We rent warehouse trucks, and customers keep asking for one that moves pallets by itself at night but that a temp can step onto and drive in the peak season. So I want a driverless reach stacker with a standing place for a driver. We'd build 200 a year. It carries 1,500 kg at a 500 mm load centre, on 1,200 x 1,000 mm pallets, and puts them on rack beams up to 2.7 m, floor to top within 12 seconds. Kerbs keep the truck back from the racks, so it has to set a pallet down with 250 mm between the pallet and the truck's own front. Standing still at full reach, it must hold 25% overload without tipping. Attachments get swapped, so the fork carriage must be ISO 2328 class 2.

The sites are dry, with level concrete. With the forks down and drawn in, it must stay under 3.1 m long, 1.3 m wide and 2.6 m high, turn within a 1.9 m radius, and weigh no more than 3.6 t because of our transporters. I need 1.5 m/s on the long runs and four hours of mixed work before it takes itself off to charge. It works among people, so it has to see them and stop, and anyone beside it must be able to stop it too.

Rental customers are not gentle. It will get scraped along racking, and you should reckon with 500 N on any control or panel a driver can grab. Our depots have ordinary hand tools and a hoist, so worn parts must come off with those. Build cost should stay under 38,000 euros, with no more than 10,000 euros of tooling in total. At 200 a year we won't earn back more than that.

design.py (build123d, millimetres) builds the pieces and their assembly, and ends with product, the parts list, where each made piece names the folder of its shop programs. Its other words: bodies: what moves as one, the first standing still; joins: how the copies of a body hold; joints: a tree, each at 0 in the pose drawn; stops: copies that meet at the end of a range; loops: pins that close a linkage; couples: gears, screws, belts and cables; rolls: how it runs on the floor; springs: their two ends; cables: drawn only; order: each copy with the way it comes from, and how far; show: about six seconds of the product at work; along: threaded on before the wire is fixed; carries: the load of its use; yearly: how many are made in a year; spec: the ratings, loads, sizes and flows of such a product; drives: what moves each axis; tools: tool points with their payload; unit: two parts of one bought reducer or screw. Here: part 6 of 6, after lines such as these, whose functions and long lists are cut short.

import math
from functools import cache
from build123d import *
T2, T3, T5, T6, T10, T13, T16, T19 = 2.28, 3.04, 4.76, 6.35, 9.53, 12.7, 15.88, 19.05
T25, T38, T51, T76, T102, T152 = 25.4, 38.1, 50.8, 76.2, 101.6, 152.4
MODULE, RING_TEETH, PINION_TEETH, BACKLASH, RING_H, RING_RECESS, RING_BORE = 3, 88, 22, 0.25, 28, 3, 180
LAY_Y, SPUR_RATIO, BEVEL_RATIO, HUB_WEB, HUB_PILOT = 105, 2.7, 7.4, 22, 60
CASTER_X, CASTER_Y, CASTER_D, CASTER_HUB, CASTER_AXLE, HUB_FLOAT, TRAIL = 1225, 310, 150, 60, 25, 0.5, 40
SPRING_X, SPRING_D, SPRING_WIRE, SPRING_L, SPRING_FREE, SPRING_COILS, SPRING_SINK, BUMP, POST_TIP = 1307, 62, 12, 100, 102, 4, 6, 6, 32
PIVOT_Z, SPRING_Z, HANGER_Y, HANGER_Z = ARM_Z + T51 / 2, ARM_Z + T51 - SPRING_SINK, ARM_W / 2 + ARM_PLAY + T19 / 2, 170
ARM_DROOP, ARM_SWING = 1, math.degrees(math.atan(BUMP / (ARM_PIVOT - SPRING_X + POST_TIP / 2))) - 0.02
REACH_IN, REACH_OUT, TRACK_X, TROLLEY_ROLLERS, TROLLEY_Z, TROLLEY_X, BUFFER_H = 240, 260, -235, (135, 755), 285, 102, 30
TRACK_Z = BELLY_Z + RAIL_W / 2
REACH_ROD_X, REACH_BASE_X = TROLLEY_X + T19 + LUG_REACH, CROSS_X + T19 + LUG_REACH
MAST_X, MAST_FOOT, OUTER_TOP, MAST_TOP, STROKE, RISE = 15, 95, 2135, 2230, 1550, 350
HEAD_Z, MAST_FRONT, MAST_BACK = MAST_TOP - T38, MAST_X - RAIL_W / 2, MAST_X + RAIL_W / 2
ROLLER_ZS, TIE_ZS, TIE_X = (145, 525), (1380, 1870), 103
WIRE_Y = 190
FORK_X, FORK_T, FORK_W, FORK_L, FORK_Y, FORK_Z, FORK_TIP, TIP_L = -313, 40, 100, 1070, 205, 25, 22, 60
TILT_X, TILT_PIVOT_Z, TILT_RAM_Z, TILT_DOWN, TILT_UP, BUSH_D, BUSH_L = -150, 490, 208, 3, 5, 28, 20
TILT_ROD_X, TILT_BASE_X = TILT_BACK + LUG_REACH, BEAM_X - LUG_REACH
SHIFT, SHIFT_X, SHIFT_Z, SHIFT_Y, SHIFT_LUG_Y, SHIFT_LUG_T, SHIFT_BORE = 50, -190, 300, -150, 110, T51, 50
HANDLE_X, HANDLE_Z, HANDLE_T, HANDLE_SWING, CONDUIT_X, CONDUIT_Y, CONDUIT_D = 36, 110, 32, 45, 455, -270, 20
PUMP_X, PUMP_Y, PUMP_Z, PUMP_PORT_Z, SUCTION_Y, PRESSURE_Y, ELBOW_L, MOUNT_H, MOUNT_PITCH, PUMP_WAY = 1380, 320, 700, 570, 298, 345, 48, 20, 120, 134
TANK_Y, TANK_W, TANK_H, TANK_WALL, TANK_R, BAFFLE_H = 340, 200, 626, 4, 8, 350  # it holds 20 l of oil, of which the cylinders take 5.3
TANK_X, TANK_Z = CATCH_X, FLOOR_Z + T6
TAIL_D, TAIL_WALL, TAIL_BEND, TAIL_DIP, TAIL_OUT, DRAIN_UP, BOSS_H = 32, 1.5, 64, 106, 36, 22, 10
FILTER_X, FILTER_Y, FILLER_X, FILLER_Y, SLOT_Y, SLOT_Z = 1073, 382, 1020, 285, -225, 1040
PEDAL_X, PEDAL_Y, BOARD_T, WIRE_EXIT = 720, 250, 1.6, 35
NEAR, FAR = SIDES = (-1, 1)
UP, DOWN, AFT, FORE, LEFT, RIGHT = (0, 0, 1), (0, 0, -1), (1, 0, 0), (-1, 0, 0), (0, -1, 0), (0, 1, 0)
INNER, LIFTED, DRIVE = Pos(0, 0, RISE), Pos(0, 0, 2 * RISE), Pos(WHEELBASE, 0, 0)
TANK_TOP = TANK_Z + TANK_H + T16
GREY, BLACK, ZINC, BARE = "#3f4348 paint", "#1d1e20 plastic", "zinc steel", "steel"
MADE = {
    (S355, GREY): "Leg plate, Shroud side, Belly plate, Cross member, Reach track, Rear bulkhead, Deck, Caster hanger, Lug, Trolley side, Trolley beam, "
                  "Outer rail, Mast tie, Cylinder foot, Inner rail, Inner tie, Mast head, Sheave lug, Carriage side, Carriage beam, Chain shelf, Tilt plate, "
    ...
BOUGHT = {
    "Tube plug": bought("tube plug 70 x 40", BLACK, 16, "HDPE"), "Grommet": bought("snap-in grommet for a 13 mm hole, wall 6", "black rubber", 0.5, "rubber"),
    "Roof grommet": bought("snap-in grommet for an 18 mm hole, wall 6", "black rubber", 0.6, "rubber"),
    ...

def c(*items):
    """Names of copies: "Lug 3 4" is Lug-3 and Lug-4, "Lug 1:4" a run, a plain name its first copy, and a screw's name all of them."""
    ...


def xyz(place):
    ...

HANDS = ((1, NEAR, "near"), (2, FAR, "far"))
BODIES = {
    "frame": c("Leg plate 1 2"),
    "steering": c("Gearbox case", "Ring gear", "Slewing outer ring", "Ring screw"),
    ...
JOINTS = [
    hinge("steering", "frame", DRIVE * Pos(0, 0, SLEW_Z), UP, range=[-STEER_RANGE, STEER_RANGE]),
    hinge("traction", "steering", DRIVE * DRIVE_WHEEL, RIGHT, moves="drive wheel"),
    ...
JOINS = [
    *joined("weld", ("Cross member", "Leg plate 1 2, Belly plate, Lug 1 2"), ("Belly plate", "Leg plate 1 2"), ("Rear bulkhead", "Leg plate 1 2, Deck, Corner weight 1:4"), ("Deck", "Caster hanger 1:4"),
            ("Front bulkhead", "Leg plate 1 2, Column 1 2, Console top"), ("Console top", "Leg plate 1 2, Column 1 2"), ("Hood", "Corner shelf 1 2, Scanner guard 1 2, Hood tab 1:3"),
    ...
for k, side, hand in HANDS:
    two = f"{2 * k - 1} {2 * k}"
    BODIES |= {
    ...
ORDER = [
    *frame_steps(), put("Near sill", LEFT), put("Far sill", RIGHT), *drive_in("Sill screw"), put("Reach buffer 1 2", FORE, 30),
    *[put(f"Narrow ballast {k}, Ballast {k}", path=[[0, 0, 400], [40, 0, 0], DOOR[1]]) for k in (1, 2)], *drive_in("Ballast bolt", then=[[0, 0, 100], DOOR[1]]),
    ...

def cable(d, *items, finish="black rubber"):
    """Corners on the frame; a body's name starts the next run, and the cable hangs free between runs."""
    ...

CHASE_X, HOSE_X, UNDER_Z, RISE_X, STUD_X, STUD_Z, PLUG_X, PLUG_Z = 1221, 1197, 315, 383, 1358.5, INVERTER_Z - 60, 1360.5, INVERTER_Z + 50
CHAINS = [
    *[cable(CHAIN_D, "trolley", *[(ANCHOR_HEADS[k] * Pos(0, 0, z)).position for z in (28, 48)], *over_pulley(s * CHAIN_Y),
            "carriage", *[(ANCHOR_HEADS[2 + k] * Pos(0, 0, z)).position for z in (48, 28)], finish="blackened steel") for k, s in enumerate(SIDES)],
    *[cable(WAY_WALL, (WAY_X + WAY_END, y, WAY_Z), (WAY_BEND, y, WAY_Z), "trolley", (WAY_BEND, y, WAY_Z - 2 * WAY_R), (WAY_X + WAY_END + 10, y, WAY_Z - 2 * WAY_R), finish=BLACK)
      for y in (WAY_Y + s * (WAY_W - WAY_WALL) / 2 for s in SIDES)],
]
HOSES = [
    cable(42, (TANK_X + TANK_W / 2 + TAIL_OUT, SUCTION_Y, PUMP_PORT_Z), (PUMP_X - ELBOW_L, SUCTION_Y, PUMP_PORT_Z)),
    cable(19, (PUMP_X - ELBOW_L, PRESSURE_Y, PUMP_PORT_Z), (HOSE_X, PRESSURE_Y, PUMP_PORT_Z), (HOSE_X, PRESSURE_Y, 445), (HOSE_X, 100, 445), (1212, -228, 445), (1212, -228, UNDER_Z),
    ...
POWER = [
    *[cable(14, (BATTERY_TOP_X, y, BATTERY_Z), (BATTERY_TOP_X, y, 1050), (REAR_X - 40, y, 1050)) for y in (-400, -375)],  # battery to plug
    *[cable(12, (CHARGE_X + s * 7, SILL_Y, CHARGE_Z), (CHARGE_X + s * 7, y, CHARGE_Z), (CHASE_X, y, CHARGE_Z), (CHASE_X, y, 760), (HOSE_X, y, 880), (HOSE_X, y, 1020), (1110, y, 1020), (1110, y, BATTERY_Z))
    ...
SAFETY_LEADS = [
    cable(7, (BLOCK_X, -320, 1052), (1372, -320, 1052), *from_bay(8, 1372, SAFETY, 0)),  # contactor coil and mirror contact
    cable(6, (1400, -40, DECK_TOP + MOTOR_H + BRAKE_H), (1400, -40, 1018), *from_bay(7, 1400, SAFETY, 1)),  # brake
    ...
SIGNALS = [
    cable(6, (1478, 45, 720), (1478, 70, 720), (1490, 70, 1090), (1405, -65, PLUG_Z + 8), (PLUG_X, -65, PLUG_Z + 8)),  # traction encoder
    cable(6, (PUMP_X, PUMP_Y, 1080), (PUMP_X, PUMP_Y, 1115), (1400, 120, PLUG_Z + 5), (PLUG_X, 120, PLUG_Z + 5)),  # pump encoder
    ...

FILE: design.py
DRAW_WIRES = [cable(1, (947, 120, UNDER_Z), (930, 120, UNDER_Z), "trolley", (TROLLEY_X + 40, 120, UNDER_Z), (TROLLEY_X + T19, 120, UNDER_Z), finish=BARE),
              cable(1, "trolley", *[(127, WIRE_Y + WIRE_EXIT, z) for z in (1546, TIE_ZS[1] + T51)], "inner mast", *[(127, WIRE_Y + WIRE_EXIT, HEAD_Z + RISE - z) for z in (20, 0)], finish=BARE)]
CABLES = CHAINS + HOSES + POWER + SAFETY_LEADS + SIGNALS + DRAW_WIRES

product = {
    "name": "Driverless stand-on reach stacker 1.5 t",
    "yearly": 200,
    "pieces": {**{name: {"folder": name.lower().replace(" ", "_"), "material": material, "finish": finish}
                  for (material, finish), names in MADE.items() for name in names.split(", ")}, **BOUGHT},
    "bodies": BODIES,
    "joins": JOINS,  # the welds are MAG fillets and bevel welds; their beads are not drawn
    "joints": JOINTS,
    "stops": [
        {"joint": "reach", "at": -REACH_IN, "between": c("Trolley side", "Reach buffer")},
        *[{"joint": joint, "at": end, "between": c(f"{ram} rod", f"{ram} barrel")} for joint, ram, end in (
            ("reach", "Reach", REACH_OUT), ("lift", "Lift", -RISE), ("lift", "Lift", STROKE - RISE), ("sideshift", "Shift", -SHIFT), ("sideshift", "Shift", SHIFT),
            ("tilt", "Tilt", -TILT_DOWN), ("tilt", "Tilt", TILT_UP))],
        *[{"joint": f"{hand} caster arm", "at": end, "between": c(f"Caster arm {k}", f"{stop} {k}")} for k, _, hand in HANDS for end, stop in ((-ARM_DROOP, "Arm stop"), (ARM_SWING, "Spring post"))],
        *[{"joint": "tiller handle", "at": s * HANDLE_SWING, "between": c("Tiller handle", "Tiller head")} for s in SIDES],
    ],
    "loops": [{"between": ["tilt rod", "tilt frame"], "at": xyz(LIFTED * Pos(TILT_ROD_X, 0, TILT_RAM_Z)), "axis": list(RIGHT)},
              {"between": ["reach rod", "trolley"], "at": [REACH_ROD_X, 0, TRACK_Z], "axis": list(RIGHT)}],
    "couples": [
        {"follows": "steering pinion", "drive": "steering", "ratio": -RING_TEETH / PINION_TEETH, "between": c("Pinion", "Ring gear")},
        {"follows": "steering encoder", "drive": "steering", "ratio": -RING_TEETH / PINION_TEETH, "between": c("Encoder gear", "Ring gear")},
        {"follows": "layshaft", "drive": "traction", "ratio": BEVEL_RATIO, "between": c("Gearbox layshaft", "Gearbox output"), "unit": True},
        {"follows": "traction rotor", "drive": "layshaft", "ratio": -SPUR_RATIO, "between": c("Gearbox input", "Gearbox layshaft"), "unit": True},
        {"follows": "carriage", "drive": "lift", "ratio": 1, "cable": True},  # two leaf chains BL534, drawn as round cables; sheaves and rollers idle
    ],
    "drives": [
        {"joint": "traction", "by": c("Traction stator", "Traction rotor"), "rated": 325, "peak": 800, "speed": 660, "brake": True, "with": "steering"},
        {"joint": "steering", "by": c("Steering motor", "Steering output"), "rated": 650, "peak": 1300, "speed": 45},
        # A cylinder's peak is at its relief pressure, and its "brake" is the closed load-holding valve
        {"joint": "reach", "by": c("Reach barrel", "Reach rod"), "rated": 12000, "peak": 15000, "speed": 110, "brake": True},
        {"joint": "lift", "by": c("Lift barrel", "Lift rod"), "rated": 40000, "peak": 44500, "speed": 160, "brake": True},
        {"joint": "tilt", "by": c("Tilt barrel", "Tilt rod"), "rated": 13000, "peak": 16000, "speed": 3, "brake": True},
        {"joint": "sideshift", "by": c("Shift barrel", "Shift rod"), "rated": 19500, "peak": 23500, "speed": 50, "brake": True},
    ],
    "tools": [{"on": "Fork-1", "at": xyz(LIFTED * Pos(FORK_X - 500, 0, FORK_Z + FORK_T)), "payload_kg": 1500}],
    "rolls": {"along": list(AFT), "driven_by": "traction",
              "wheels": [["traction", "Drive tyre-1"], *[[f"{hand} load wheel", f"Load tyre-{k}"] for k, _, hand in HANDS], *[[f"caster wheel {n}", f"Caster tread-{n}"] for n in range(1, 5)]]},
    "springs": [{"copy": f"Caster spring-{k}", "from": [f"{hand} caster arm", [SPRING_X, side * CASTER_Y, SPRING_Z]], "to": ["frame", [SPRING_X, side * CASTER_Y, SPRING_Z + SPRING_L]]}
                for k, side, hand in HANDS],
    "cables": CABLES,
    "order": ORDER,
    "carries": [{"on": c("Fork 1 2"), "newtons": 14715}, {"on": c("Mat"), "newtons": 1000}],
    "show": [
        {"move": {"lift": -RISE + 20, "traction": -180}, "seconds": 1.2},
        {"move": {"reach": REACH_OUT, "sideshift": SHIFT}, "seconds": 1},
        {"move": {"lift": 0, "tilt": TILT_UP, "sideshift": 0}, "seconds": 1},
        {"move": {"reach": -REACH_IN, "traction": 0}, "seconds": 1},
        {"move": {"steering": 60, "tiller handle": 30}, "seconds": 0.8},
        {"move": {"steering": 0, "tiller handle": 0, "lift": STROKE - RISE, "tilt": 0}, "seconds": 1.6},
        {"move": {"reach": REACH_OUT}, "seconds": 0.8},
        {"move": {"reach": 0, "lift": 0}, "seconds": 1.2},
    ],
    "spec": {"grams": 3200000, "volts": 48, "watts": 13600,
             "flows": [{"of": "oil", "bar": 0.3, "in": [FILTER_X, FILTER_Y, TANK_TOP - 530], "out": [TANK_X + TANK_W / 2 + TAIL_OUT - 3, SUCTION_Y, PUMP_PORT_Z], "bore": 25}]},
}
